Laboratories, teaching kitchens and small workshops keep water, buffers and mild reagents in bulk and draw them off all day. They need a rectangular 10-litre carboy with a tap. One person fills it at a sink, carries it in one hand to a shelf and stands it at the edge, so that flasks can be filled below. The user must see how much has been drawn off. Spills usually start when the tap is knocked in a doorway, so it must not stick out far. Everything is washed by hand, wiped with 70% ethanol or dilute bleach, rinsed and steam sterilised. There is no service under pressure or vacuum.

| Need | Target or limit |
| --- | --- |
| Yearly volume | 20,000 |
| Works cost | 12 euros |
| Contents | 10 L |
| Width | 200 mm (three in a 600 mm bay) |
| Height as stored | 450 mm |
| Tap ahead of the vessel, shut | 45 mm |
| Filled mass | 13 kg |
| Carrying | three times the filled weight, no lasting bend |
| Room for the hand | 45 mm above the lid, 90 mm wide |
| Closure (given) | 100 mm thread, 5 per inch |
| Clear mouth | 75 mm or more |
| Closing the lid | 6 N m or less, tight when tipped |
| Flow at half full | 1.5 L/min or more |
| Hand force on the tap | 20 N or less; holds any setting |
| Shut tap | no drip at twice the full depth |
| Hose (given) | 5/8 inch bore, pushed on with up to 60 N |
| Level marks | first 5 litres and first 5 US quarts drawn off, within 5% |
| Steam | 121 °C, 20 minutes, empty, lid off its thread |
| Cleaning | lid and tap come apart without tools |

## Design

**Ten litres above a sheltered tap**

The mass limit settles the material first. Even a plain 10 L box has 0.28 m² of skin. In 4 mm glass that is 2.8 kg, so with headroom, lid, tap and handle the full vessel passes 13 kg. Polyethylene is too close to melting at 121 °C. Polypropylene (PP) stands the steam, the ethanol and the bleach, and in its natural colour it shows the level. At 3 mm the skin, some 0.34 m² with headroom and neck, weighs about 0.9 kg, and the full carboy comes to 11 kg.

The tap decides the shape. On a straight front, a lock nut 36 mm long and a barrel 34 mm across already stand out 70 mm, against the 45 allowed. So I step the base in. The plinth is 160 mm wide and its front lies 95 mm ahead of the neck's axis. Above it the tank swells to 176 mm wide and comes 149 mm forward. The nut hides under this chin and the barrel projects 37 mm. I could tuck the barrel in further, but its back is now only 3 mm clear of the tank's front, and the valve stem has to come out upward for washing.

The outlet's axis is 33 mm above the floor. The spout reaches 25 mm below the axis, which leaves 8 mm, so the carboy can also stand on a flat bench. The price is a remainder. The tap runs dry at about 28 mm, and roughly 300 cm² of floor under 23 mm of liquid keeps back 0.7 L, which has to be tilted out.

The top level mark is at 291 mm. Six litres lie between it and the lowest litre mark at 132 mm. Below that, the plinth and the flare hold about 4.4 L, so the mark stands for some 10.4 L. Litre marks go on one side of the front seam and quart marks on the other, 0.5 mm proud, so that neither set crosses the mould's parting.

**A handle that gets out of the way**

The lid's top is at 400 mm. A fixed handle with 45 mm of hand room would end near 450 mm, which uses up the whole height allowed, and it would stand over the mouth during filling. The handle therefore swings. A 5 mm wire bail is the cheapest form, but it presses into the fingers and needs a moulded grip, which means another tool and another part. At 12 euros I prefer one strip of steel, 18 by 1.25 mm, with a dish 3.3 mm deep pressed into the grip. The dish stiffens the grip and turns a rounded underside to the fingers.

The full weight is 108 N, so the test load is 330 N, or 165 N a side. Each leg ends in an eye of 6.3 mm mean radius round a bar in the body. The eye sees 165 × 6.3 / 4.7 = 220 MPa, which annealed stainless would barely bear. I estimate 460 to 600 MPa in the bends beside the grip. That calls for 301 rolled to half hard, which yields at about 760 MPa. The grip lies flat across the hand while the eyes lie along the hinge, so each leg twists a quarter turn. Let go, the strap falls to either side onto the body.

The lugs are 5.5 mm thick, a little under two walls, so the mould pinches them solid. The bar over each slot is about 10 mm high and 20 mm long: 165 × 20 / 8 over some 70 mm³ gives 6 MPa.

**Sealing without a gasket in the lid**

A liner in the lid is one more part to buy, lose and age in steam. Instead a thin ring under the lid's ceiling, coned at 15 degrees, wedges into the 86 mm mouth. It bites 0.2 mm a side, which takes 0.2 / tan 15° = 0.75 mm of travel, the last 53 degrees of turn. The rim keeps 1.5 mm free, so the wedge is the stop and the thread can take up creep. This needs a round mouth, so the blown neck is faced, bored and chamfered.

There is no separate vent. Half a turn on the lid lifts it 2.5 mm and lets air in while liquid is drawn. The user has to remember that. With the lid left tight the flow falters.

**Shutting off with plastic on plastic**

A spring tap shuts when released, so it cannot hold a setting. A tapered plug cock can, but it seals by the fit of two plastic tapers, and steam slowly spoils that fit. A screw-down stem makes up the loss: at 4 mm pitch, 0.1 mm of creep costs 9 degrees of turn. The stem's round tip, 9 mm in radius, closes on a cone of 70 degrees. An O-ring above the inlet keeps the thread dry and holds the setting by friction.

The lever turns 185 degrees and lifts the tip 2.06 mm. That opens a gap of 1.18 mm round a circle of 7.4 mm radius, or 55 mm². Half full, the head is about 110 mm and the speed 1.5 m/s. With a coefficient of 0.6 the gap passes 2.9 L/min, less what the 10 mm port takes.

The lever meets a lug on the barrel, so the stem cannot be wound out by accident. For washing, the lever's tip is lifted about 5 mm. This bends a web 2.6 mm thick and swings the lever's toe past the lug.

The spigot pushes onto a nipple with a second O-ring and is held by a hand nut, which stays captive on it. Only friction keeps the spout pointing down. A key would fix the angle but add detail to two moulds. That is not settled: the nut's grip must first be worked out against a push or knock on the lever, and if it slips, the nipple and its socket get the key.

**Making it 20,000 times a year**

Rotational moulding at some 20 minutes a body would take 6,700 hours a year. Extrusion blow moulding at about two minutes takes 670, and it forms the neck thread and lugs in the same shot. The neck, lugs and outlet all lie in the parting plane. The corners are large, and the base is arched 4 mm with a 2 mm channel along its seam, so it stands on four pads.

A blown wall is accurate only outside, so the outlet is a separate moulded boss, fused into a drilled hole. It is also PP, because only like welds to like. A hose pushed on with 60 N loads it at 71.5 mm: 4,290 N mm over about 740 mm³ is 6 MPa at the weld ring.

Lid, boss, nut, spigot housing, stem and stem cover are injection moulded in PP. The threads inside lid, nut and housing are on cores that unscrew, and those outside boss and stem are split. The strap is cut from coil and pressed. Only the two silicone O-rings are bought, 14.5 × 2 and 20.5 × 2 mm.

The nut is snapped over the housing's collar. The stem gets its welded cover and its O-ring and is screwed in, the lever riding once over its stop. The boss is fused into the body, and the strap's ends are hooked through the lugs and rolled shut. With the O-ring on the nipple, the spigot is pushed on and the nut tightened. The lid goes on last.

**Check against the brief**

- Contents: met, about 10.4 L at the top mark; 0.7 L of it does not reach the tap.
- Width: met, 176 mm, and 178 mm as the strap swings past one side.
- Height as stored: met, 400 mm. The raised strap reaches 456 mm.
- Tap projection: met, 37 mm.
- Filled mass: met, 11 kg with 10 L, about 11.5 kg at the top mark.
- Carrying load: to be tested. The strap's bends have the least margin.
- Hand room: met, 51 mm above the lid and 100 mm straight.
- Closure and mouth: met, 100 mm thread at 5.08 mm pitch, 86 mm clear.
- Lid torque and tightness: to be tested; I expect about 5.3 N m.
- Flow, hand force, holding and drip: to be tested; I expect about 15 N at the lever.
- Hose: to be tested. The bead is 19 mm, 1.2 times the bore. The tip is 16.1 mm, so the hose must be eased on.
- Level marks: six of each below the top mark, so the count is met; accuracy is to be tested. They carry no figures or units, so the user counts down from the top and cannot tell litres from quarts. Both must be added to the mould.
- Steam: to be tested.
- Cleaning: met. Lid, nut and stem come off by hand.
- Volume: blow moulding suits 20,000 a year.
- Cost: not costed; material, machine time, tools and assembly have to be summed against the 12 euros before release. Blow moulding, the one-piece strap and the lid without a liner serve it.
- Bleach must be rinsed off the strap, since 301 can pit.

design.py (build123d, millimetres) builds the pieces and their assembly, and ends with product, the parts list, where each made piece names the folder of its shop programs. Its other words: bodies: what moves as one, the first standing still; joins: how the copies of a body hold; joints: a tree, each at 0 in the pose drawn; holds_by: the pair that keeps a setting, or hand, or load; stops: copies that meet at the end of a range; order: each copy with the way it comes from, and how far; show: about six seconds of the product at work; set: formed after fitting; comes_out: pulls right out; slack: loose by nature, but captive; limbs: a latch, tab or flap that bends as part of its piece; yearly: how many are made in a year; spec: the ratings, loads, sizes and flows of such a product; fills: oil, gas, sand, potting or vacuum in a vessel, not drawn.

FILE: design.py
"""Rectangular 10 L polypropylene carboy with a steel strap and a screw-down spigot."""
from functools import cache
from itertools import pairwise
from math import copysign, cos, pi, radians, sin, sqrt, tan

from build123d import *


# Body. Rows, from the floor up: half width, fullness (2 is round), front y and z, back y and z, droop of the sides
WALL = 3
ROWS = [
    (80, 6.5, -95, -10, 126, -10, 0),  # plinth
    (80, 6.5, -95, 25, 126, 10, 0),
    (80, 6.5, -95, 62, 126, 24, 0),
    (80, 6.5, -95, 69, 126, 31, 0),
    (83, 7, -108, 76, 129, 37, 0),  # chin
    (88, 8, -148, 113, 132, 47, 0),
    (88, 8, -150, 150, 131, 84, 0),  # tank
    (88, 8, -142, 235, 117, 198, 0),
    (86, 7.5, -130, 290, 99, 283, 4),
    (83, 6.5, -121, 325, 95, 336, 11),  # shoulder
    (79, 3.5, -95, 333, 86, 347, 14),
    (74, 2.2, -79, 334, 76, 350, 14),  # dome
    (73, 2.2, -76, 343, 74, 356, 10),
    (67, 2, -67, 364, 67, 366, 2),
    (55, 2, -55, 373, 55, 373, 0),
    (42, 2, -42, 377, 42, 377, 0),
]
RING_POINTS = 56
HEEL_R = 12
ARCH_Y, ARCH_R, ARCH_H = 15, 500, 4  # the base is pushed up from side to side
CHANNEL_R, CHANNEL_H = 15, 2  # the tail weld lies in a channel, so that it stands on four pads
RECESS = [(140, 296), (100, 290), (62, 276), (22, 254), (-20, 223), (-50, 184), (-55, 146), (-21, 107), (42, 85), (100, 82), (140, 84)]  # y, z
RECESS_DEPTH, RECESS_COVE, RECESS_RIM = 4, 12, 5
LUG_T, LUG_R, LUG_Y, LUG_Z, LUG_FOOT = 5.5, 13, 91, 358, 325
CREASE = 1.4
SLOT_L, SLOT_H, SLOT_Z, EYE_PLAY = 20, 6, 360, 0.2
LITRES = [291, 262, 234.5, 208, 182, 157, 132]  # heights of the ticks, 0 to 6 drawn off
QUARTS = [291, 263.5, 237.5, 212, 187.5, 163.5, 140]
TICK_X, TICK_L, TICK_R, TICK_H = 5, 23, 1.2, 0.5
SEAM_W, SEAM_H, SEAM_FROM = 0.8, 0.25, 75
OUTLET_Z, PAD_Y, PAD_D, PAD_SLOPE, HOLE_D = 33, -98, 38, 40, 25

# Neck and cap: 100 mm closure, 5 threads per inch. The thread is semi-buttress, 1.5 deep, and the blown wall follows it; drawn plain
NECK_D, NECK_PITCH, NECK_Z, RIM_D, RIM_H, RIM_Z = 100, 5.08, (376.5, 391), 91, 2, 395.5
MOUTH_D, MOUTH_LEAD, MOUTH_ANGLE = 86, 0.7, 60  # faced, bored and chamfered after blowing
COLLAR_D, COLLAR_Z = 106, 374.5
CAP_D, CAP_H, CAP_TOP, CAP_EDGE, CAP_BAND, CAP_FLUTES = 110, 23, 3, 4, 3.5, 144
DIMPLE_R, DIMPLE_H = 25, 0.4
RING_H, RING_T, RING_ANGLE, RING_BITE = 5, 0.7, 15, 0.2  # conical seal ring, as wedged by the closing torque
RIM_GAP, CAP_LEAD = 1.5, 1  # the ring seats with this much travel left over the rim, under the skirt and in the thread

# Strap: temper-rolled 301 strip
STRAP_W, STRAP_T, STRAP_TOP, LEG_Y = 18, 1.25, 455, 83
STRAP_EDGE, TWIST_EDGE = 0.5, 0.61  # edge radii; the twist is polished fully round
CORNER_R, CORNER_TURN, TWIST_FROM = 27, 74, 0.25
DISH_L, DISH_R, DISH_H, DISH_RIM = 100, 6, 3.3, 4 * STRAP_T  # the rim is bent at the least radius that the strip bears
EYE_Z, EYE_R, EYE_FLARE, EYE_NECK_R, EYE_TIP_R, EYE_TIP_TURN = 366.5, 6.3, 20, 8, 18, 50

# Outlet boss and lock nut: 1 1/8-12 UNF. Lengths run outward from the pad
BOSS_D, BOSS_PITCH, BOSS_L, BOSS_BORE = 28.6, 2.117, 19, 21
FLANGE_D, FLANGE_T = 35, 3
PILOT_L, WELD_BITE = WALL + 1, 0.15  # welded pilots are this much oversize on each side, and fuse over their length
NIPPLE_D, NIPPLE_L, NIPPLE_BORE, NIPPLE_GROOVE_D, NIPPLE_GROOVE_AT = 17.6, 10, 10.5, 14.8, 24
CORD, GROOVE_W = 2, 2.8  # O-rings
NUT_AT, NUT_D, NUT_SLEEVE, NUT_L, NUT_AF, NUT_FLUTES = 10, 35, 20, 36, 30, 48
NUT_THREAD_L, NUT_BORE, LIP_D, LIP_L = 11, 26, 24.9, 1.8
NUT_SLOT_W, NUT_SLOT_L, NUT_TURN = 3, 14, -16

# Spigot. Heights run from the inlet's axis
SPIGOT_Y = -169.5
BARREL_D, BARREL_TOP, BARREL_FOOT_D, BARREL_FOOT = 34, 30, 28.5, -10.5
SPOUT_D, BEAD_D, SPOUT_END, SPOUT_BORE = 17.5, 19, -25, 12  # takes hose of 5/8 inch bore
INLET_D = 22.6
INLET_COLLAR_D, COLLAR_LEAD, SOCKET_D, PORT_D = 25.7, 10, 18, 10
STOP_R, STOP_TOP, STOP_H = 20.5, 27.5, 5
RAMP_END = 35  # the angle at which the ramp behind the stop runs out
TOE_BITE, TOE_Z, PADDLE_FROM = 1.2, (22.5, 26), 25  # the paddle hangs on the web alone, and its toe reaches back to the stop
STEM_D, STEM_PITCH, STEM_THREAD_L = 28, 4, 12  # round thread 1.4 deep, whose crests clear the O-ring
SEAL_BORE, SEAL_Z, STEM_GROOVE_D, CHAMBER_D = 24, 10.5, 20.7, 22
TIP_R, SEAT_D, SEAT_Z, FLOOR_FALL = 9, 17, -7.5, 0.5
SEAT_ANGLE, SEAT_BITE = 35, 0.02  # the seat is a solid cone of this half angle, which the hollow tip presses into when shut
HEAD_Z, HEAD_T, COVER_D, COVER_T, COVER_SUNK, STEM_BORE = 32, 4.5, 25, 1.5, 1, 20
LEVER_R, LEVER_H, LEVER_TURN = 53, 16, 185
LEVER_T, LEVER_WEDGE = 6.5, 2  # thickness at the axis; each face closes in by this angle
WEB_W, WEB_T = 24, 2.6  # at its root; the web is the spring that lets the lever lift
PANEL_L, PANEL_H, PANEL_DEPTH, GRIP_RIBS, GRIP_PITCH = 23, 9, 0.4, 4, 2.6

DRAFT = tan(radians(1))
CAP_Z = RIM_Z + RIM_GAP + CAP_TOP - CAP_H
EYE_FLANK = (EYE_R * cos(radians(EYE_FLARE)) - EYE_NECK_R * (1 - cos(radians(EYE_FLARE)))) / sin(radians(EYE_FLARE))
LEG_Z = EYE_Z + (EYE_R + EYE_NECK_R) * sin(radians(EYE_FLARE)) + EYE_FLANK * cos(radians(EYE_FLARE))
INLET_END = PAD_Y - BOSS_L - SPIGOT_Y
INLET_COLLAR = PAD_Y - NUT_AT - NUT_L + LIP_L - SPIGOT_Y
THROAT_Z = SEAT_Z - (SEAT_D - SPOUT_BORE) / 2 / tan(radians(SEAT_ANGLE))
TIP_Z = SEAT_Z - SEAT_D / 2 / tan(radians(SEAT_ANGLE)) + (TIP_R - SEAT_BITE) / sin(radians(SEAT_ANGLE))
HEAD_TOP = HEAD_Z + HEAD_T


def turned(points):
    """A solid of revolution about Z through points (radius, height); a third number rounds that corner."""
    with BuildPart() as part:
        with BuildSketch(Plane.XZ) as profile:
            Polygon(*(point[:2] for point in points), align=None)
            for x, y, radius in (point for point in points if len(point) == 3):
                fillet(profile.vertices().sort_by_distance((x, y, 0))[0], radius)
        revolve(axis=Axis.Z)
    return part.part


def flutes(radius, z, length, count, depth):
    """V grooves that rise from z round a grip, leaning in with its draft."""
    with BuildSketch(Plane.XY.offset(z)) as vee:
        Polygon((radius - depth, 0), (radius + depth, -1.8 * depth), (radius + depth, 1.8 * depth), align=None)
    groove = Solid.extrude(vee.face(), (-1.5 * DRAFT * length, 0, length))
    return [groove.rotate(Axis.Z, 360 * k / count) for k in range(count)]


def ring(half, fullness, front_y, front_z, back_y, back_z, droop):
    """Points round one row of the body, from the front seam."""
    points = []
    for turn in (2 * pi * k / RING_POINTS for k in range(RING_POINTS)):
        along, out = (1 + cos(turn)) / 2, 1 - abs(cos(turn)) ** fullness
        points.append(Vector(copysign(half * sqrt(out), sin(turn)), back_y + (front_y - back_y) * along, back_z + (front_z - back_z) * along - droop * out))
    return points


def rings(inset):
    """Rings of points through ROWS, with the corners between rows rounded, lying inset under the outside."""
    rows = ROWS
    for _ in range(2):
        rows = [rows[0], *([p + (q - p) * t for p, q in zip(a, b)] for a, b in pairwise(rows) for t in (0.25, 0.75)), rows[-1]]
    outer = [ring(*row) for row in rows]
    return [[point - (here[(k + 1) % len(here)] - here[k - 1]).cross(above[k] - below[k]).normalized() * inset for k, point in enumerate(here)]
            for below, here, above in zip([outer[0], *outer], outer, [*outer[1:], outer[-1]])]


@cache
def skin(inset):
    return Solid.make_loft([Wire(Edge.make_spline(points, periodic=True, parameters=list(range(len(points) + 1)))) for points in rings(inset)])


@cache
def vessel(inset):
    """Plinth, tank, dome and neck as a solid: the outside at inset 0, the room at WALL."""
    with BuildPart() as recess:
        with BuildSketch(Plane.YZ):
            with BuildLine():
                Spline(RECESS)
                Line(RECESS[-1], RECESS[0])
            make_face()
            offset(amount=inset)
        extrude(amount=130, both=True)
        add(skin(inset + RECESS_DEPTH), mode=Mode.SUBTRACT)
        fillet(recess.faces().filter_by(GeomType.BSPLINE).edges(), RECESS_COVE + inset)
    with BuildPart() as part:
        add(skin(inset))
        split(bisect_by=Plane.XY.offset(inset))
        fillet(part.faces().sort_by(Axis.Z)[0].edges(), HEEL_R - inset)
        with Locations((0, ARCH_Y, ARCH_H - ARCH_R)):
            Cylinder(ARCH_R + inset, 200, rotation=(0, 90, 180), mode=Mode.SUBTRACT)
        with Locations((0, 0, CHANNEL_H - CHANNEL_R)):
            Cylinder(CHANNEL_R + inset, 300, rotation=(90, 0, 0), mode=Mode.SUBTRACT)
        add(recess.part, mode=Mode.SUBTRACT)
        if inset == 0:
            fillet(part.edges(Select.NEW), RECESS_RIM)
        with BuildSketch(Plane.XZ) as neck:  # collar, thread and sealing rim
            Polygon((0, COLLAR_Z - 12), (COLLAR_D / 2, COLLAR_Z - 12), (COLLAR_D / 2, COLLAR_Z), (NECK_D / 2, NECK_Z[0] - 1), (NECK_D / 2, NECK_Z[1]),
                    (RIM_D / 2, RIM_Z - RIM_H), (RIM_D / 2, RIM_Z + 20), (0, RIM_Z + 20), align=None)
            fillet([v for v in neck.vertices() if v.Y in (NECK_Z[0] - 1, RIM_Z - RIM_H)], 2)
            mirror(about=Plane.YZ)
            offset(amount=-inset)
            split(bisect_by=Plane.YZ)
        revolve(axis=Axis.Z)
        with BuildSketch(Plane.XZ.offset(-PAD_Y - inset)):  # flat pad for the boss
            with Locations((0, OUTLET_Z)):
                Circle(PAD_D / 2 - inset * tan(radians(45 - PAD_SLOPE / 2)))
        extrude(amount=-7, taper=-PAD_SLOPE)
    return part.part


def tick(side, z):
    """A line of the scale: engraved in the mould, it stands a little proud of the front."""
    hits = [skin(0).find_intersection_points(Axis((side * (TICK_X + k * TICK_L / 2), -200, z), (0, 1, 0)))[0] for k in range(3)]
    path = Edge.make_three_point_arc(*(point - normal * (TICK_R - TICK_H) for point, normal in hits))
    return Solid.sweep(Face(Wire.make_circle(TICK_R, Plane(path @ 0, z_dir=path % 0))), path)


def crease(at):
    """The V that is left inside where the mould pinches a lug shut, at that point of the rings."""
    path = Edge.make_spline([p for p in (points[at] for points in rings(WALL)) if abs(p.Y) < LUG_Y and LUG_FOOT < p.Z < LUG_Z + LUG_R - WALL])
    with BuildPart() as part:
        with BuildSketch(Plane(path @ 0, (1, 0, 0), path % 0)):
            RegularPolygon(CREASE, 4)
        sweep(path=path)
    return part.part


@cache
def blown():
    """The outside of the body as it leaves the mould, with its neck still long."""
    with BuildPart() as slot:  # the bar over it is rounded to the strap's eye
        with BuildSketch(Plane.YZ), Locations((LEG_Y, SLOT_Z)):
            RectangleRounded(SLOT_L, SLOT_H, 1)
        extrude(amount=LUG_T, both=True, taper=-2)
        with Locations((0, LEG_Y, EYE_Z)):
            Cylinder(EYE_R - STRAP_T / 2 - EYE_PLAY, 2 * SLOT_L, rotation=(90, 0, 0), mode=Mode.SUBTRACT)
    with BuildPart() as lug:
        with BuildSketch(Plane.YZ) as ear:
            with Locations((LUG_Y, LUG_Z)):
                Circle(LUG_R)
            Polygon((COLLAR_D / 2, LUG_FOOT), (LUG_Y + 1, LUG_FOOT), (LUG_Y + 3, LUG_Z), (LUG_Y, LUG_Z + LUG_R), (COLLAR_D / 2, LUG_Z + LUG_R), align=None)
            fillet(ear.vertices().sort_by(Axis.X)[-1], 10)
        extrude(amount=LUG_T / 2, both=True)
        fillet(lug.faces().filter_by(Axis.X).edges().filter_by(lambda e: e.center().Y > COLLAR_D / 2 + 1 and e.center().Z > LUG_FOOT + 1), LUG_T / 2 - 0.5)
        add(slot.part, mode=Mode.SUBTRACT)
    with BuildPart() as part:
        add(vessel(0))
        add([lug.part, lug.part.mirror(Plane.XZ)])
        add([tick(side, z) for side, heights in ((1, LITRES), (-1, QUARTS)) for z in heights])
        add(skin(-SEAM_H) & Solid.make_box(SEAM_W, 100, LUG_Z - SEAM_FROM, Plane((-SEAM_W / 2, -LUG_Y - 100, SEAM_FROM))))  # mould seam
    return part.part


def make_body():
    *outside, mouth = blown().split(Plane.XY.offset(RIM_Z), Keep.BOTTOM).faces().sort_by(Axis.Z)
    *inside, bore = vessel(WALL).split(Plane.XY.offset(RIM_Z), Keep.BOTTOM).faces().sort_by(Axis.Z)
    with BuildPart() as part:
        add(Solid(Shell([*outside, *inside, Face(mouth.outer_wire(), [bore.outer_wire()])])))
        add([crease(0), crease(RING_POINTS // 2)], mode=Mode.SUBTRACT)
        with Locations(Plane.XZ.offset(-PAD_Y) * Pos(0, OUTLET_Z)):
            Hole(HOLE_D / 2, 3 * WALL)
        with Locations((0, 0, RIM_Z)):
            CounterSinkHole(MOUTH_D / 2, MOUTH_D / 2 + MOUTH_LEAD, 2 * WALL, MOUTH_ANGLE)
    return part.part


def cap_bore():
    """The inside of the cap, round the ring that wedges into the mouth at the foot of its chamfer."""
    r, ceiling, slope = NECK_D / 2, CAP_H - CAP_TOP, tan(radians(RING_ANGLE))
    root = MOUTH_D / 2 + RING_BITE + MOUTH_LEAD / tan(radians(MOUTH_ANGLE / 2)) * slope
    tip = root - (RING_H - RIM_GAP) * slope
    return turned([(0, 0), (r + CAP_LEAD, 0), (r, CAP_LEAD), (r, ceiling, 1), (root + 0.05, ceiling, 0.6), (root, ceiling - RIM_GAP), (tip, ceiling - RING_H),
                   (tip - RING_T, ceiling - RING_H), (tip - RING_T - 0.1, ceiling, 0.6), (0, ceiling)])


def make_cap():
    with BuildPart() as part:
        Cone(CAP_D / 2, CAP_D / 2 - DRAFT * CAP_H, CAP_H, align=(Align.CENTER, Align.CENTER, Align.MIN))
        fillet(part.edges().sort_by(Axis.Z)[-1], CAP_EDGE)
        add(flutes(CAP_D / 2, CAP_BAND, CAP_H, CAP_FLUTES, 1), mode=Mode.SUBTRACT)
        with Locations((0, 0, CAP_H - DIMPLE_H + DIMPLE_R)):  # dimple for the gate
            Sphere(DIMPLE_R, mode=Mode.SUBTRACT)
        add(cap_bore(), mode=Mode.SUBTRACT)
    return part.part


def leg_planes(count=16):
    """Sections down the rear leg, which twists by a quarter turn: x lies across the strip, z along it."""
    turn = radians(CORNER_TURN)
    sweep_r = (STRAP_TOP - CORNER_R * (1 - cos(turn)) - LEG_Z) / cos(turn)
    with BuildLine() as line:
        corner = JernArc((LEG_Y - CORNER_R * sin(turn) - sweep_r * (1 - sin(turn)), STRAP_TOP), (1, 0), CORNER_R, -CORNER_TURN)
        JernArc(corner @ 1, corner % 1, sweep_r, CORNER_TURN - 90)
    path, planes = Plane.YZ * line.wire(), []
    for t in (k / count for k in range(count + 1)):
        twist = 45 * (1 - cos(pi * max(t - TWIST_FROM, 0) / (1 - TWIST_FROM)))
        planes.append(Plane(path @ t, Vector(-1, 0, 0).rotate(Axis((0, 0, 0), path % t), twist), path % t))
    return planes


def dish(depth):
    """The round-ended trough that is pressed into the grip, and the land round it, at that depth under the strip's top face."""
    top = STRAP_TOP + STRAP_T / 2
    z = top + DISH_R - DISH_H
    with BuildPart() as part:
        with BuildSketch(Plane.XY.offset(z)):
            SlotCenterToCenter(DISH_L - STRAP_W, 2 * (DISH_R + depth), rotation=90)
            split(bisect_by=Plane.YZ)
        revolve(axis=Axis((0, 0, z), (0, 1, 0)))
        split(bisect_by=Plane.XY.offset(top - depth), keep=Keep.BOTTOM)
        with Locations((0, 0, top - depth)):
            Box(STRAP_W - 2 * STRAP_EDGE, DISH_L, STRAP_T, align=(Align.CENTER, Align.CENTER, Align.MIN))
        fillet(part.faces().filter_by(Plane.XY).sort_by(Axis.Z)[0].inner_wires()[0].edges(), DISH_RIM + STRAP_T - depth)
    return part.part


def eye_path():
    """The middle line of an eye, in x and z."""
    with BuildLine() as line:
        neck = JernArc((0, LEG_Z), (0, -1), EYE_NECK_R, EYE_FLARE)
        flank = PolarLine(neck @ 1, EYE_FLANK, direction=neck % 1)
        curl = JernArc(flank @ 1, flank % 1, EYE_R, -180 - EYE_FLARE)
        JernArc(curl @ 1, curl % 1, EYE_TIP_R, -EYE_TIP_TURN)
    return line.wire()


def make_strap(end=None):
    """end: the middle line of its ends before they are curled into eyes."""
    planes, sections = leg_planes(), []
    for k, plane in enumerate(planes):
        with BuildSketch() as strip:
            RectangleRounded(STRAP_W, STRAP_T, STRAP_EDGE + (TWIST_EDGE - STRAP_EDGE) * min(1, 2 * sin(pi * k / (len(planes) - 1))))
        sections.append(plane * strip.face())
    with BuildPart() as leg:
        loft(sections)
        sweep(sections[-1], Plane.XZ.offset(-LEG_Y) * (end or eye_path()))
    with BuildPart() as part:
        add(dish(STRAP_T))
        extrude(sections[0], 2 * planes[0].origin.Y, dir=(0, -1, 0))
        add(dish(0), mode=Mode.SUBTRACT)
        add([leg.part, leg.part.mirror(Plane.XZ)])
    return part.part


def boss_bore():
    return turned([(0, -PILOT_L), (BOSS_BORE / 2 + 0.4, -PILOT_L), (BOSS_BORE / 2, BOSS_L - 4, 1), (NIPPLE_BORE / 2 + 0.2, BOSS_L - 2.5, 1), (NIPPLE_BORE / 2, BOSS_L + NIPPLE_L), (0, BOSS_L + NIPPLE_L)])


def make_boss():
    """Weld pilot, flange, thread, and the nipple with its O-ring groove."""
    r, pilot, nipple, groove, end = BOSS_D / 2, HOLE_D / 2 + WELD_BITE, NIPPLE_D / 2, NIPPLE_GROOVE_D / 2, BOSS_L + NIPPLE_L
    low, high = NIPPLE_GROOVE_AT - GROOVE_W / 2, NIPPLE_GROOVE_AT + GROOVE_W / 2
    with BuildPart() as part:
        add(turned([(0, -PILOT_L), (pilot - 0.5, -PILOT_L), (pilot - 0.03, -WALL), (pilot, 0), (FLANGE_D / 2, 0), (FLANGE_D / 2, FLANGE_T - 1), (FLANGE_D / 2 - 0.7, FLANGE_T - 0.2), (r, FLANGE_T, 1), (r, BOSS_L - 1.2), (r - 1.2, BOSS_L),
                    (nipple, BOSS_L, 0.6), (nipple, low), (groove, low, 0.3), (groove, high, 0.3), (nipple, high), (nipple, end - 1.5), (nipple - 0.8, end), (0, end)]))
        add(boss_bore(), mode=Mode.SUBTRACT)
    return part.part


def nut_bore():
    """The thread, and the room for the inlet's collar up to the lip."""
    r = NUT_BORE / 2
    return turned([(0, 0), (BOSS_D / 2 + 0.8, 0), (BOSS_D / 2, 0.8), (BOSS_D / 2, NUT_THREAD_L), (r + 0.2, NUT_THREAD_L + 1.5), (r, NUT_L - LIP_L), (0, NUT_L - LIP_L)])


def make_nut():
    r, lip = NUT_D / 2, NUT_L - LIP_L
    with BuildPart() as part:
        with BuildSketch(Plane.XY.offset(NUT_SLEEVE)):
            RegularPolygon(NUT_AF / 2, 6, major_radius=False, rotation=30)
        extrude(amount=NUT_L - NUT_SLEEVE, taper=1)
        add(turned([(0, NUT_SLEEVE), (r - 1, NUT_SLEEVE), (r - 1.3, NUT_L - 1.5), (r - 2.8, NUT_L), (0, NUT_L)]), mode=Mode.INTERSECT)
        add(turned([(0, 0), (r, 0), (r - DRAFT * NUT_SLEEVE, NUT_SLEEVE - 1), (r - 0.9, NUT_SLEEVE), (0, NUT_SLEEVE)]))
        add(flutes(r, 1, NUT_SLEEVE, NUT_FLUTES, 0.65), mode=Mode.SUBTRACT)
        add(nut_bore(), mode=Mode.SUBTRACT)
        add(turned([(0, lip), (LIP_D / 2, lip), (LIP_D / 2 + 0.05, lip + 1), (NUT_BORE / 2 - 0.2, NUT_L), (0, NUT_L)]), mode=Mode.SUBTRACT)
        for angle in (60, 180, 300):  # slots let the lip spring over the inlet's collar
            with BuildSketch(Plane.YZ.rotated((0, 0, angle))) as slot:
                Polygon((-NUT_SLOT_W / 2 + 0.15, NUT_L - NUT_SLOT_L), (NUT_SLOT_W / 2 - 0.15, NUT_L - NUT_SLOT_L), (NUT_SLOT_W / 2, NUT_L), (-NUT_SLOT_W / 2, NUT_L), align=None)
                fillet(slot.vertices().group_by(Axis.Y)[0], 1.3)
            extrude(amount=r, mode=Mode.SUBTRACT)
    return part.part


def barrel_bore():
    """Thread, seal bore, chamber and seat."""
    root = BARREL_TOP - STEM_THREAD_L - 0.5
    return turned([(0, BARREL_TOP), (STEM_D / 2 + 0.6, BARREL_TOP), (STEM_D / 2, BARREL_TOP - 0.6), (STEM_D / 2, root, 0.6), (SEAL_BORE / 2 + 0.7, root - 0.5), (SEAL_BORE / 2 + 0.03, root - 2.3),
                   (SEAL_BORE / 2 - 0.06, SEAL_Z - 4), (CHAMBER_D / 2, SEAT_Z + FLOOR_FALL, 1), (SEAT_D / 2, SEAT_Z, 1), (SPOUT_BORE / 2, THROAT_Z), (0, THROAT_Z)])


def spout_bore():
    return turned([(0, THROAT_Z), (SPOUT_BORE / 2, THROAT_Z), (SPOUT_BORE / 2 + 0.5, SPOUT_END), (0, SPOUT_END)])


def inlet_bore():
    """Socket for the boss's nipple, and the port into the chamber."""
    r, floor = SOCKET_D / 2, BARREL_FOOT_D / 2
    return turned([(0, 0), (PORT_D / 2 - 0.2, 0), (PORT_D / 2, floor - 1), (r - 0.6, floor + 0.5, 1), (r - 0.06, INLET_END - NIPPLE_L - 1), (r + 0.04, INLET_END - 1.8), (r + 0.7, INLET_END), (0, INLET_END)]).rotate(Axis.X, -90)


def make_housing():
    r, foot, spout = BARREL_D / 2, BARREL_FOOT_D / 2, SPOUT_D / 2
    with BuildPart() as part:
        with BuildSketch(Plane.XZ) as side:
            with BuildLine():
                Polyline((foot, BARREL_FOOT + 1.5), (spout, BARREL_FOOT - 1), (spout, SPOUT_END + 5.5), (BEAD_D / 2, SPOUT_END + 4), (spout - 0.7, SPOUT_END), (0, SPOUT_END), (0, BARREL_TOP), (r, BARREL_TOP))
                TangentArc((r, BARREL_TOP), (foot, BARREL_FOOT + 1.5), tangent=(0, -1))
            make_face()
            fillet(side.vertices().sort_by(Axis.X)[-2], 3)
            fillet(side.vertices().sort_by_distance((spout, BARREL_FOOT - 1, 0))[0], 1)
        revolve(axis=Axis.Z)
        add(turned([(0, 0), (INLET_D / 2 - 1, 0), (INLET_D / 2, INLET_COLLAR), (INLET_COLLAR_D / 2, INLET_COLLAR), (INLET_COLLAR_D / 2, INLET_END - COLLAR_LEAD), (LIP_D / 2 - 0.3, INLET_END), (0, INLET_END)]).rotate(Axis.X, -90))
        with BuildSketch(Plane.XY.offset(STOP_TOP).rotated((0, 0, LEVER_TURN - 180 - LEVER_WEDGE))):  # lever stop, with a ramp behind it
            with BuildLine():
                crest = Vector(sqrt(STOP_R ** 2 - (LEVER_T / 2) ** 2), LEVER_T / 2)
                ramp = TangentArc(crest, Vector(r - 0.3, 0).rotate(Axis.Z, RAMP_END), tangent=crest.rotate(Axis.Z, 90))
                Polyline(ramp @ 1, (0, crest.Y), crest)
            make_face()
        extrude(amount=-STOP_H)
        add([barrel_bore(), spout_bore(), inlet_bore()], mode=Mode.SUBTRACT)
    return part.part


def stem_bore():
    """The stem is cored out from the cover's recess."""
    r, root, tip, ledge = STEM_BORE / 2, BARREL_TOP - STEM_THREAD_L, TIP_R - 2.5, HEAD_TOP - COVER_SUNK
    with BuildPart() as part:
        add(turned([(0, HEAD_TOP), (COVER_D / 2 + 0.3, HEAD_TOP), (COVER_D / 2 + 0.2, ledge), (r, ledge), (r - 0.3, root + 2), (STEM_GROOVE_D / 2 - 2.2, root - 3), (STEM_GROOVE_D / 2 - 2.4, SEAL_Z - 2),
                    (tip + 0.1, SEAL_Z - 6), (tip - 0.1, TIP_Z - tip), (0, TIP_Z - tip)]))
        fillet(part.edges().sort_by(Axis.Z)[0], tip - 0.5)
    return part.part


def make_stem():
    r, root, land, groove = BARREL_D / 2, BARREL_TOP - STEM_THREAD_L, SEAL_BORE / 2 - 0.25, STEM_GROOVE_D / 2
    low, high, top = SEAL_Z - GROOVE_W / 2, SEAL_Z + GROOVE_W / 2, HEAD_TOP - 0.1
    toe, gap, bottom = TOE_BITE - STOP_R, -PADDLE_FROM, top - LEVER_H
    side = Plane.XZ.rotated((0, 0, -LEVER_WEDGE)).offset(LEVER_T / 2)
    with BuildPart() as lever:  # one side of it. Lifting the tip bends the web, and swings the toe out clear of the stop
        with BuildSketch(Plane.XZ) as paddle:
            Polygon((gap + 2, top - 1), (0.2 - LEVER_R, top - 1), (-LEVER_R - 0.5, bottom), (gap + 2, bottom), (toe, TOE_Z[0]), (toe, TOE_Z[1]), (gap, TOE_Z[1] + 2), (gap, top - WEB_T), (gap + 2, top - WEB_T + 0.5), align=None)
            fillet([paddle.vertices().sort_by(Axis.X)[0], *(v for v in paddle.vertices() if abs(v.X - gap) < 0.01)], 1.2)
        extrude(amount=LEVER_T / 2, taper=2)
        split(bisect_by=side, keep=Keep.BOTTOM)
        with BuildSketch(side):  # thumb panel with grip ribs
            with Locations((3 + PANEL_L / 2 - LEVER_R, bottom + 2 + PANEL_H / 2)):
                RectangleRounded(PANEL_L, PANEL_H, 1)
            with Locations((5 + GRIP_RIBS * GRIP_PITCH / 2 - LEVER_R, bottom + 2 + PANEL_H / 2)), GridLocations(GRIP_PITCH, 0, GRIP_RIBS, 1):
                Rectangle(1, PANEL_H - 2.5, mode=Mode.SUBTRACT)
        extrude(amount=-PANEL_DEPTH, mode=Mode.SUBTRACT)
        with BuildSketch(Plane.XY.offset(top)):  # web from the head along the paddle's top
            with BuildLine():
                edge = Spline((6 - r, -WEB_W / 2), (gap, -WEB_W / 2 + 5), (-LEVER_R, -1.5), tangents=((-1, 0.5), (-1, 0.08)))
                Polyline(edge @ 1, (-LEVER_R, 0), (6 - r, 0), edge @ 0)
            make_face()
        extrude(amount=-WEB_T)
    with BuildPart() as part:
        add(turned([(0, HEAD_TOP), (r, HEAD_TOP), (r, HEAD_Z), (STEM_D / 2, HEAD_Z, 0.8), (STEM_D / 2, root + 1), (land, root), (land, high), (groove, high, 0.3), (groove, low, 0.3),
                    (land, low), (land, low - 1.5), (TIP_R + 0.2, low - 5), (TIP_R, TIP_Z), (0, TIP_Z)]))
        fillet(part.edges().group_by(Axis.Z)[-1], 1.2)
        with Locations((0, 0, TIP_Z)):
            Sphere(TIP_R, arc_size2=0, align=(Align.CENTER, Align.CENTER, Align.MAX))
        add([lever.part, lever.part.mirror(Plane.XZ)])
        add(stem_bore(), mode=Mode.SUBTRACT)
    return part.part


def make_cover():
    """The disc that shuts the hollow stem."""
    r, pilot, lead = COVER_D / 2, STEM_BORE / 2 + WELD_BITE, STEM_BORE / 2 - 0.1
    with BuildPart() as part:
        add(turned([(0, COVER_T), (r - 0.05, COVER_T, 0.5), (r, 0), (pilot, 0), (pilot - 0.02, -1.2), (lead, -1.5), (lead - 0.05, -3), (lead - 1, -3), (lead - 1.1, 0, 0.5), (0, 0)]))
    return part.part


def make_o_ring(bore):
    with BuildPart() as part:
        Torus((bore + CORD) / 2, CORD / 2)
    return part.part


if __name__ == "__main__":
    outlet = Location((0, PAD_Y, OUTLET_Z), (90, 0, 0))
    spigot = Location((0, SPIGOT_Y, OUTLET_Z))
    assembly = Compound(children=[
        Location() * make_body(),  # Body-1
        Location((0, 0, CAP_Z)) * make_cap(),  # Cap-1
        Location() * make_strap(),  # Strap-1
        outlet * make_boss(),  # Boss-1
        outlet * Location((0, 0, NIPPLE_GROOVE_AT)) * make_o_ring(14.5),  # Inlet O-ring-1
        outlet * Location((0, 0, NUT_AT), (0, 0, NUT_TURN)) * make_nut(),  # Lock nut-1
        spigot * make_housing(),  # Spigot housing-1
        spigot * make_stem(),  # Stem-1
        spigot * Location((0, 0, HEAD_TOP - COVER_SUNK)) * make_cover(),  # Stem cover-1
        spigot * Location((0, 0, SEAL_Z)) * make_o_ring(20.5),  # Stem O-ring-1
    ])

CAP_TURN = round(360 * (NECK_Z[1] - CAP_Z - CAP_LEAD) / NECK_PITCH)
NUT_OFF = round(360 * (BOSS_L - NUT_AT) / BOSS_PITCH)
SWING, LIFT = 110, 9
HINGE_X = TOE_BITE + 0.3 - STOP_R
GRIP, CAP_GRIP = [0, 0, STRAP_TOP - DISH_H], [CAP_D / 2, 0, CAP_Z + CAP_H / 2]
PADDLE, NUT_GRIP = [8 - LEVER_R, SPIGOT_Y + LEVER_T / 2 - (LEVER_R - 8) * tan(radians(LEVER_WEDGE)), OUTLET_Z + HEAD_TOP - 4], [NUT_D / 2, PAD_Y - NUT_AT - NUT_SLEEVE / 2, OUTLET_Z]
product = {
    "name": "Rectangular 10 L carboy with spigot",
    "yearly": 20000,
    "pieces": {
        "Body": {"folder": "body", "material": "PP", "finish": "#e4e3e4 plastic"},
        "Cap": {"folder": "cap", "material": "PP", "finish": "white plastic"},
        "Strap": {"folder": "strap", "material": "stainless spring steel 301", "finish": "polished stainless steel", "set": True},
        "Boss": {"folder": "boss", "material": "PP", "finish": "#e4e3e4 plastic"},
        "Lock nut": {"folder": "lock_nut", "material": "PP", "finish": "#cfcdcb plastic"},
        "Spigot housing": {"folder": "housing", "material": "PP", "finish": "#1446a5 plastic"},
        "Stem": {"folder": "stem", "material": "PP", "finish": "#1446a5 plastic"},
        "Stem cover": {"folder": "stem_cover", "material": "PP", "finish": "#1446a5 plastic"},
        "Inlet O-ring": {"bought": "ORING 14.5x2", "material": "silicone"},
        "Stem O-ring": {"bought": "ORING 20.5x2", "material": "silicone"},
    },
    "bodies": {"carboy": ["Body-1"], "strap": ["Strap-1"], "cap": ["Cap-1"], "stem": ["Stem-1", "Stem cover-1", "Stem O-ring-1"], "nut": ["Lock nut-1"]},
    "joins": [["Boss-1", "Body-1", "weld"], ["Stem cover-1", "Stem-1", "weld"],  # the boss is socket-fused with a hot tool, the cover welded ultrasonically
              ["Spigot housing-1", "Lock nut-1", "snap"]],  # pressed on for good; the nut still turns and slides on the inlet
    "joints": [
        {"name": "swing", "type": "hinge", "on": "carboy", "moves": "strap", "at": [0, 0, EYE_Z], "axis": [0, 1, 0], "range": [-SWING, SWING], "slack": True,
         "holds_by": "hand"},
        {"name": "cap", "type": "screw", "on": "carboy", "moves": "cap", "at": [0, 0, CAP_Z], "axis": [0, 0, 1], "pitch": NECK_PITCH, "range": [0, CAP_TURN], "comes_out": True,
         "holds_by": ["Cap-1", "Body-1"]},
        {"name": "valve", "type": "screw", "on": "carboy", "moves": "stem", "at": [0, SPIGOT_Y, OUTLET_Z], "axis": [0, 0, 1], "pitch": STEM_PITCH, "range": [0, LEVER_TURN],
         "holds_by": ["Stem O-ring-1", "Spigot housing-1"]},  # for cleaning, the lever is lifted over its stop and the stem screws right out
        {"name": "nut", "type": "screw", "on": "carboy", "moves": "nut", "at": [0, PAD_Y, OUTLET_Z], "axis": [0, -1, 0], "pitch": BOSS_PITCH, "range": [0, NUT_OFF], "comes_out": True,
         "holds_by": ["Lock nut-1", "Spigot housing-1"]},  # off its thread, the nut stays on the housing, which then pulls off the boss with it
    ],
    "limbs": [{"name": "lever", "of": "Stem-1", "box": [[-LEVER_R - 1, -WEB_W / 2, 0], [HINGE_X, WEB_W / 2, HEAD_TOP]],
               "at": [HINGE_X, SPIGOT_Y, OUTLET_Z + HEAD_TOP - WEB_T / 2], "axis": [0, 1, 0], "range": [0, LIFT]}],
    "stops": [
        {"joint": "swing", "at": SWING, "between": ["Strap-1", "Body-1"]},
        {"joint": "swing", "at": -SWING, "between": ["Strap-1", "Body-1"]},
        {"joint": "cap", "at": 0, "between": ["Cap-1", "Body-1"]},
        {"joint": "valve", "at": 0, "between": ["Stem-1", "Spigot housing-1"]},
        {"joint": "valve", "at": LEVER_TURN, "between": ["lever", "Spigot housing-1"]},
        {"joint": "nut", "at": 0, "between": ["Lock nut-1", "Spigot housing-1"]},
    ],
    "order": [
        {"put": ["Spigot housing-1"]},
        {"put": ["Lock nut-1"], "from": [0, 1, 0], "travel": 30},
        {"group": "plug", "steps": [
            {"put": ["Stem-1"]},
            {"put": ["Stem cover-1"], "from": [0, 0, 1], "travel": 10},
            {"put": ["Stem O-ring-1"], "from": [0, 0, -1], "travel": 30}]},
        {"put": ["@plug"], "from": [0, 0, 1], "travel": 45},
        {"group": "vessel", "steps": [
            {"put": ["Body-1"]},
            {"put": ["Boss-1"], "from": [0, -1, 0], "travel": 20},
            {"put": ["Strap-1"], "from": [1, 0, 1], "travel": 120},
            {"put": ["Inlet O-ring-1"], "from": [0, -1, 0], "travel": 15}]},
        {"put": ["@vessel"], "from": [0, 1, 0], "travel": 25},
        {"put": ["Cap-1"], "from": [0, 0, 1], "travel": 25},
    ],
    "show": [
        {"move": {"swing": SWING}, "seconds": 1.2},
        {"move": {"cap": 180}, "seconds": 0.8},
        {"move": {"valve": LEVER_TURN}, "seconds": 1.2},
        {"move": {"valve": 0}, "seconds": 1.2},
        {"move": {"cap": 0}, "seconds": 0.8},
        {"move": {"swing": 0}, "seconds": 1},
    ],
    "fills": [{"in": "Body-1", "of": "water", "litres": 10}],
    "spec": {
        "size": [176, None, None], "grams": 11000,  # filled
        "wetted": ["Body-1", "Boss-1", "Cap-1", "Spigot housing-1", "Stem-1", "Inlet O-ring-1", "Stem O-ring-1"],
        "meets": ["water", "ethanol", "bleach", "autoclave"], "range_c": [0, 121],  # 121 only in the autoclave, empty and with the cap off its thread
        "loads": [{"on": "Strap-1", "newtons": 330, "way": [0, 0, 1], "at": GRIP},  # three times the filled weight
                  {"joint": "valve", "newtons": 20}, {"in": "Body-1", "bar": 0.03}],
        "flows": [{"of": "water", "bar": 0.06, "in": [0, PAD_Y + 2, OUTLET_Z], "out": [0, SPIGOT_Y, OUTLET_Z + SPOUT_END + 2], "open": {"valve": LEVER_TURN}, "shut": {"valve": 0}, "bore": 8}],  # at twice the full head
        "acts": [
            {"act": "swing strap aside", "joint": "swing", "from": 0, "to": SWING, "grip": "Strap-1", "at": GRIP, "hold": "Body-1", "by": [["Strap-1", "Body-1"]],
             "curve": [[0, 0.05], [30, -0.2], [90, -0.4], [SWING, -0.35]], "source": "worked"},
            {"act": "screw cap open", "joint": "cap", "from": 0, "to": CAP_TURN, "grip": "Cap-1", "at": CAP_GRIP, "hold": "Body-1", "by": [["Cap-1", "Body-1"]],
             "curve": [[0, 0], [4, 2700], [25, 1400], [53, 30], [CAP_TURN, 10]], "source": "half of the closing torque"},
            {"act": "screw cap close", "joint": "cap", "from": CAP_TURN, "to": 0, "grip": "Cap-1", "at": CAP_GRIP, "hold": "Body-1", "by": [["Cap-1", "Body-1"]],
             "curve": [[CAP_TURN, 10], [53, 30], [25, 2800], [0, 5300]], "source": "maker's 5.3 N m for the 100 mm caps of its bottles"},
            {"act": "lift", "mate": "bench", "grip": "Strap-1", "at": GRIP, "by": ["weight"], "curve": [[0, 0], [2, 108], [100, 108]], "source": "worked, full"},
            {"act": "loosen cap to vent", "joint": "cap", "from": 0, "to": 180, "grip": "Cap-1", "at": CAP_GRIP, "hold": "Body-1", "by": [["Cap-1", "Body-1"]],
             "curve": [[0, 0], [4, 2700], [25, 1400], [53, 30], [180, 10]], "source": "half of the closing torque"},
            {"act": "hose on barb", "mate": "hose of 15.9 bore", "from": 0, "to": 14, "grip": "Spigot housing-1", "at": [0, SPIGOT_Y, OUTLET_Z + SPOUT_END], "hold": "Body-1", "by": ["hose stretched over the bead"],
             "curve": [[0, 0], [4, 35], [6, 28], [14, 45]], "source": "estimated"},
            {"act": "open spigot", "joint": "valve", "from": 0, "to": LEVER_TURN, "grip": "Stem-1", "at": PADDLE, "hold": "Body-1", "by": [["Stem O-ring-1", "Spigot housing-1"], ["Stem-1", "Spigot housing-1"]],
             "curve": [[0, 0], [1, 600], [4, 300], [LEVER_TURN, 300]], "source": "estimated"},
            {"act": "shut spigot", "joint": "valve", "from": LEVER_TURN, "to": 0, "grip": "Stem-1", "at": PADDLE, "hold": "Body-1", "by": [["Stem O-ring-1", "Spigot housing-1"], ["Stem-1", "Spigot housing-1"]],
             "curve": [[LEVER_TURN, 300], [4, 300], [0, 700]], "source": "worked"},
            {"act": "undo lock nut", "joint": "nut", "from": 0, "to": NUT_OFF, "grip": "Lock nut-1", "at": NUT_GRIP, "hold": "Spigot housing-1", "by": [["Lock nut-1", "Spigot housing-1"], ["Lock nut-1", "Boss-1"]],
             "curve": [[0, 0], [3, 700], [30, 20], [NUT_OFF, 10]], "source": "estimated"},
            {"act": "lift lever over its stop", "joint": "lever", "from": 0, "to": LIFT, "grip": "Stem-1", "at": [3 - LEVER_R, SPIGOT_Y, OUTLET_Z + HEAD_TOP - LEVER_H], "hold": "Spigot housing-1", "by": ["Stem-1"],
             "curve": [[0, 0], [LIFT, 15]], "source": "worked"},
            {"act": "tighten lock nut", "joint": "nut", "from": NUT_OFF, "to": 0, "grip": "Lock nut-1", "at": NUT_GRIP, "hold": "Spigot housing-1", "by": [["Lock nut-1", "Spigot housing-1"], ["Lock nut-1", "Boss-1"]],
             "curve": [[NUT_OFF, 10], [30, 20], [0, 1200]], "source": "finger tight, 1 to 2 N m"},
        ],
    },
}
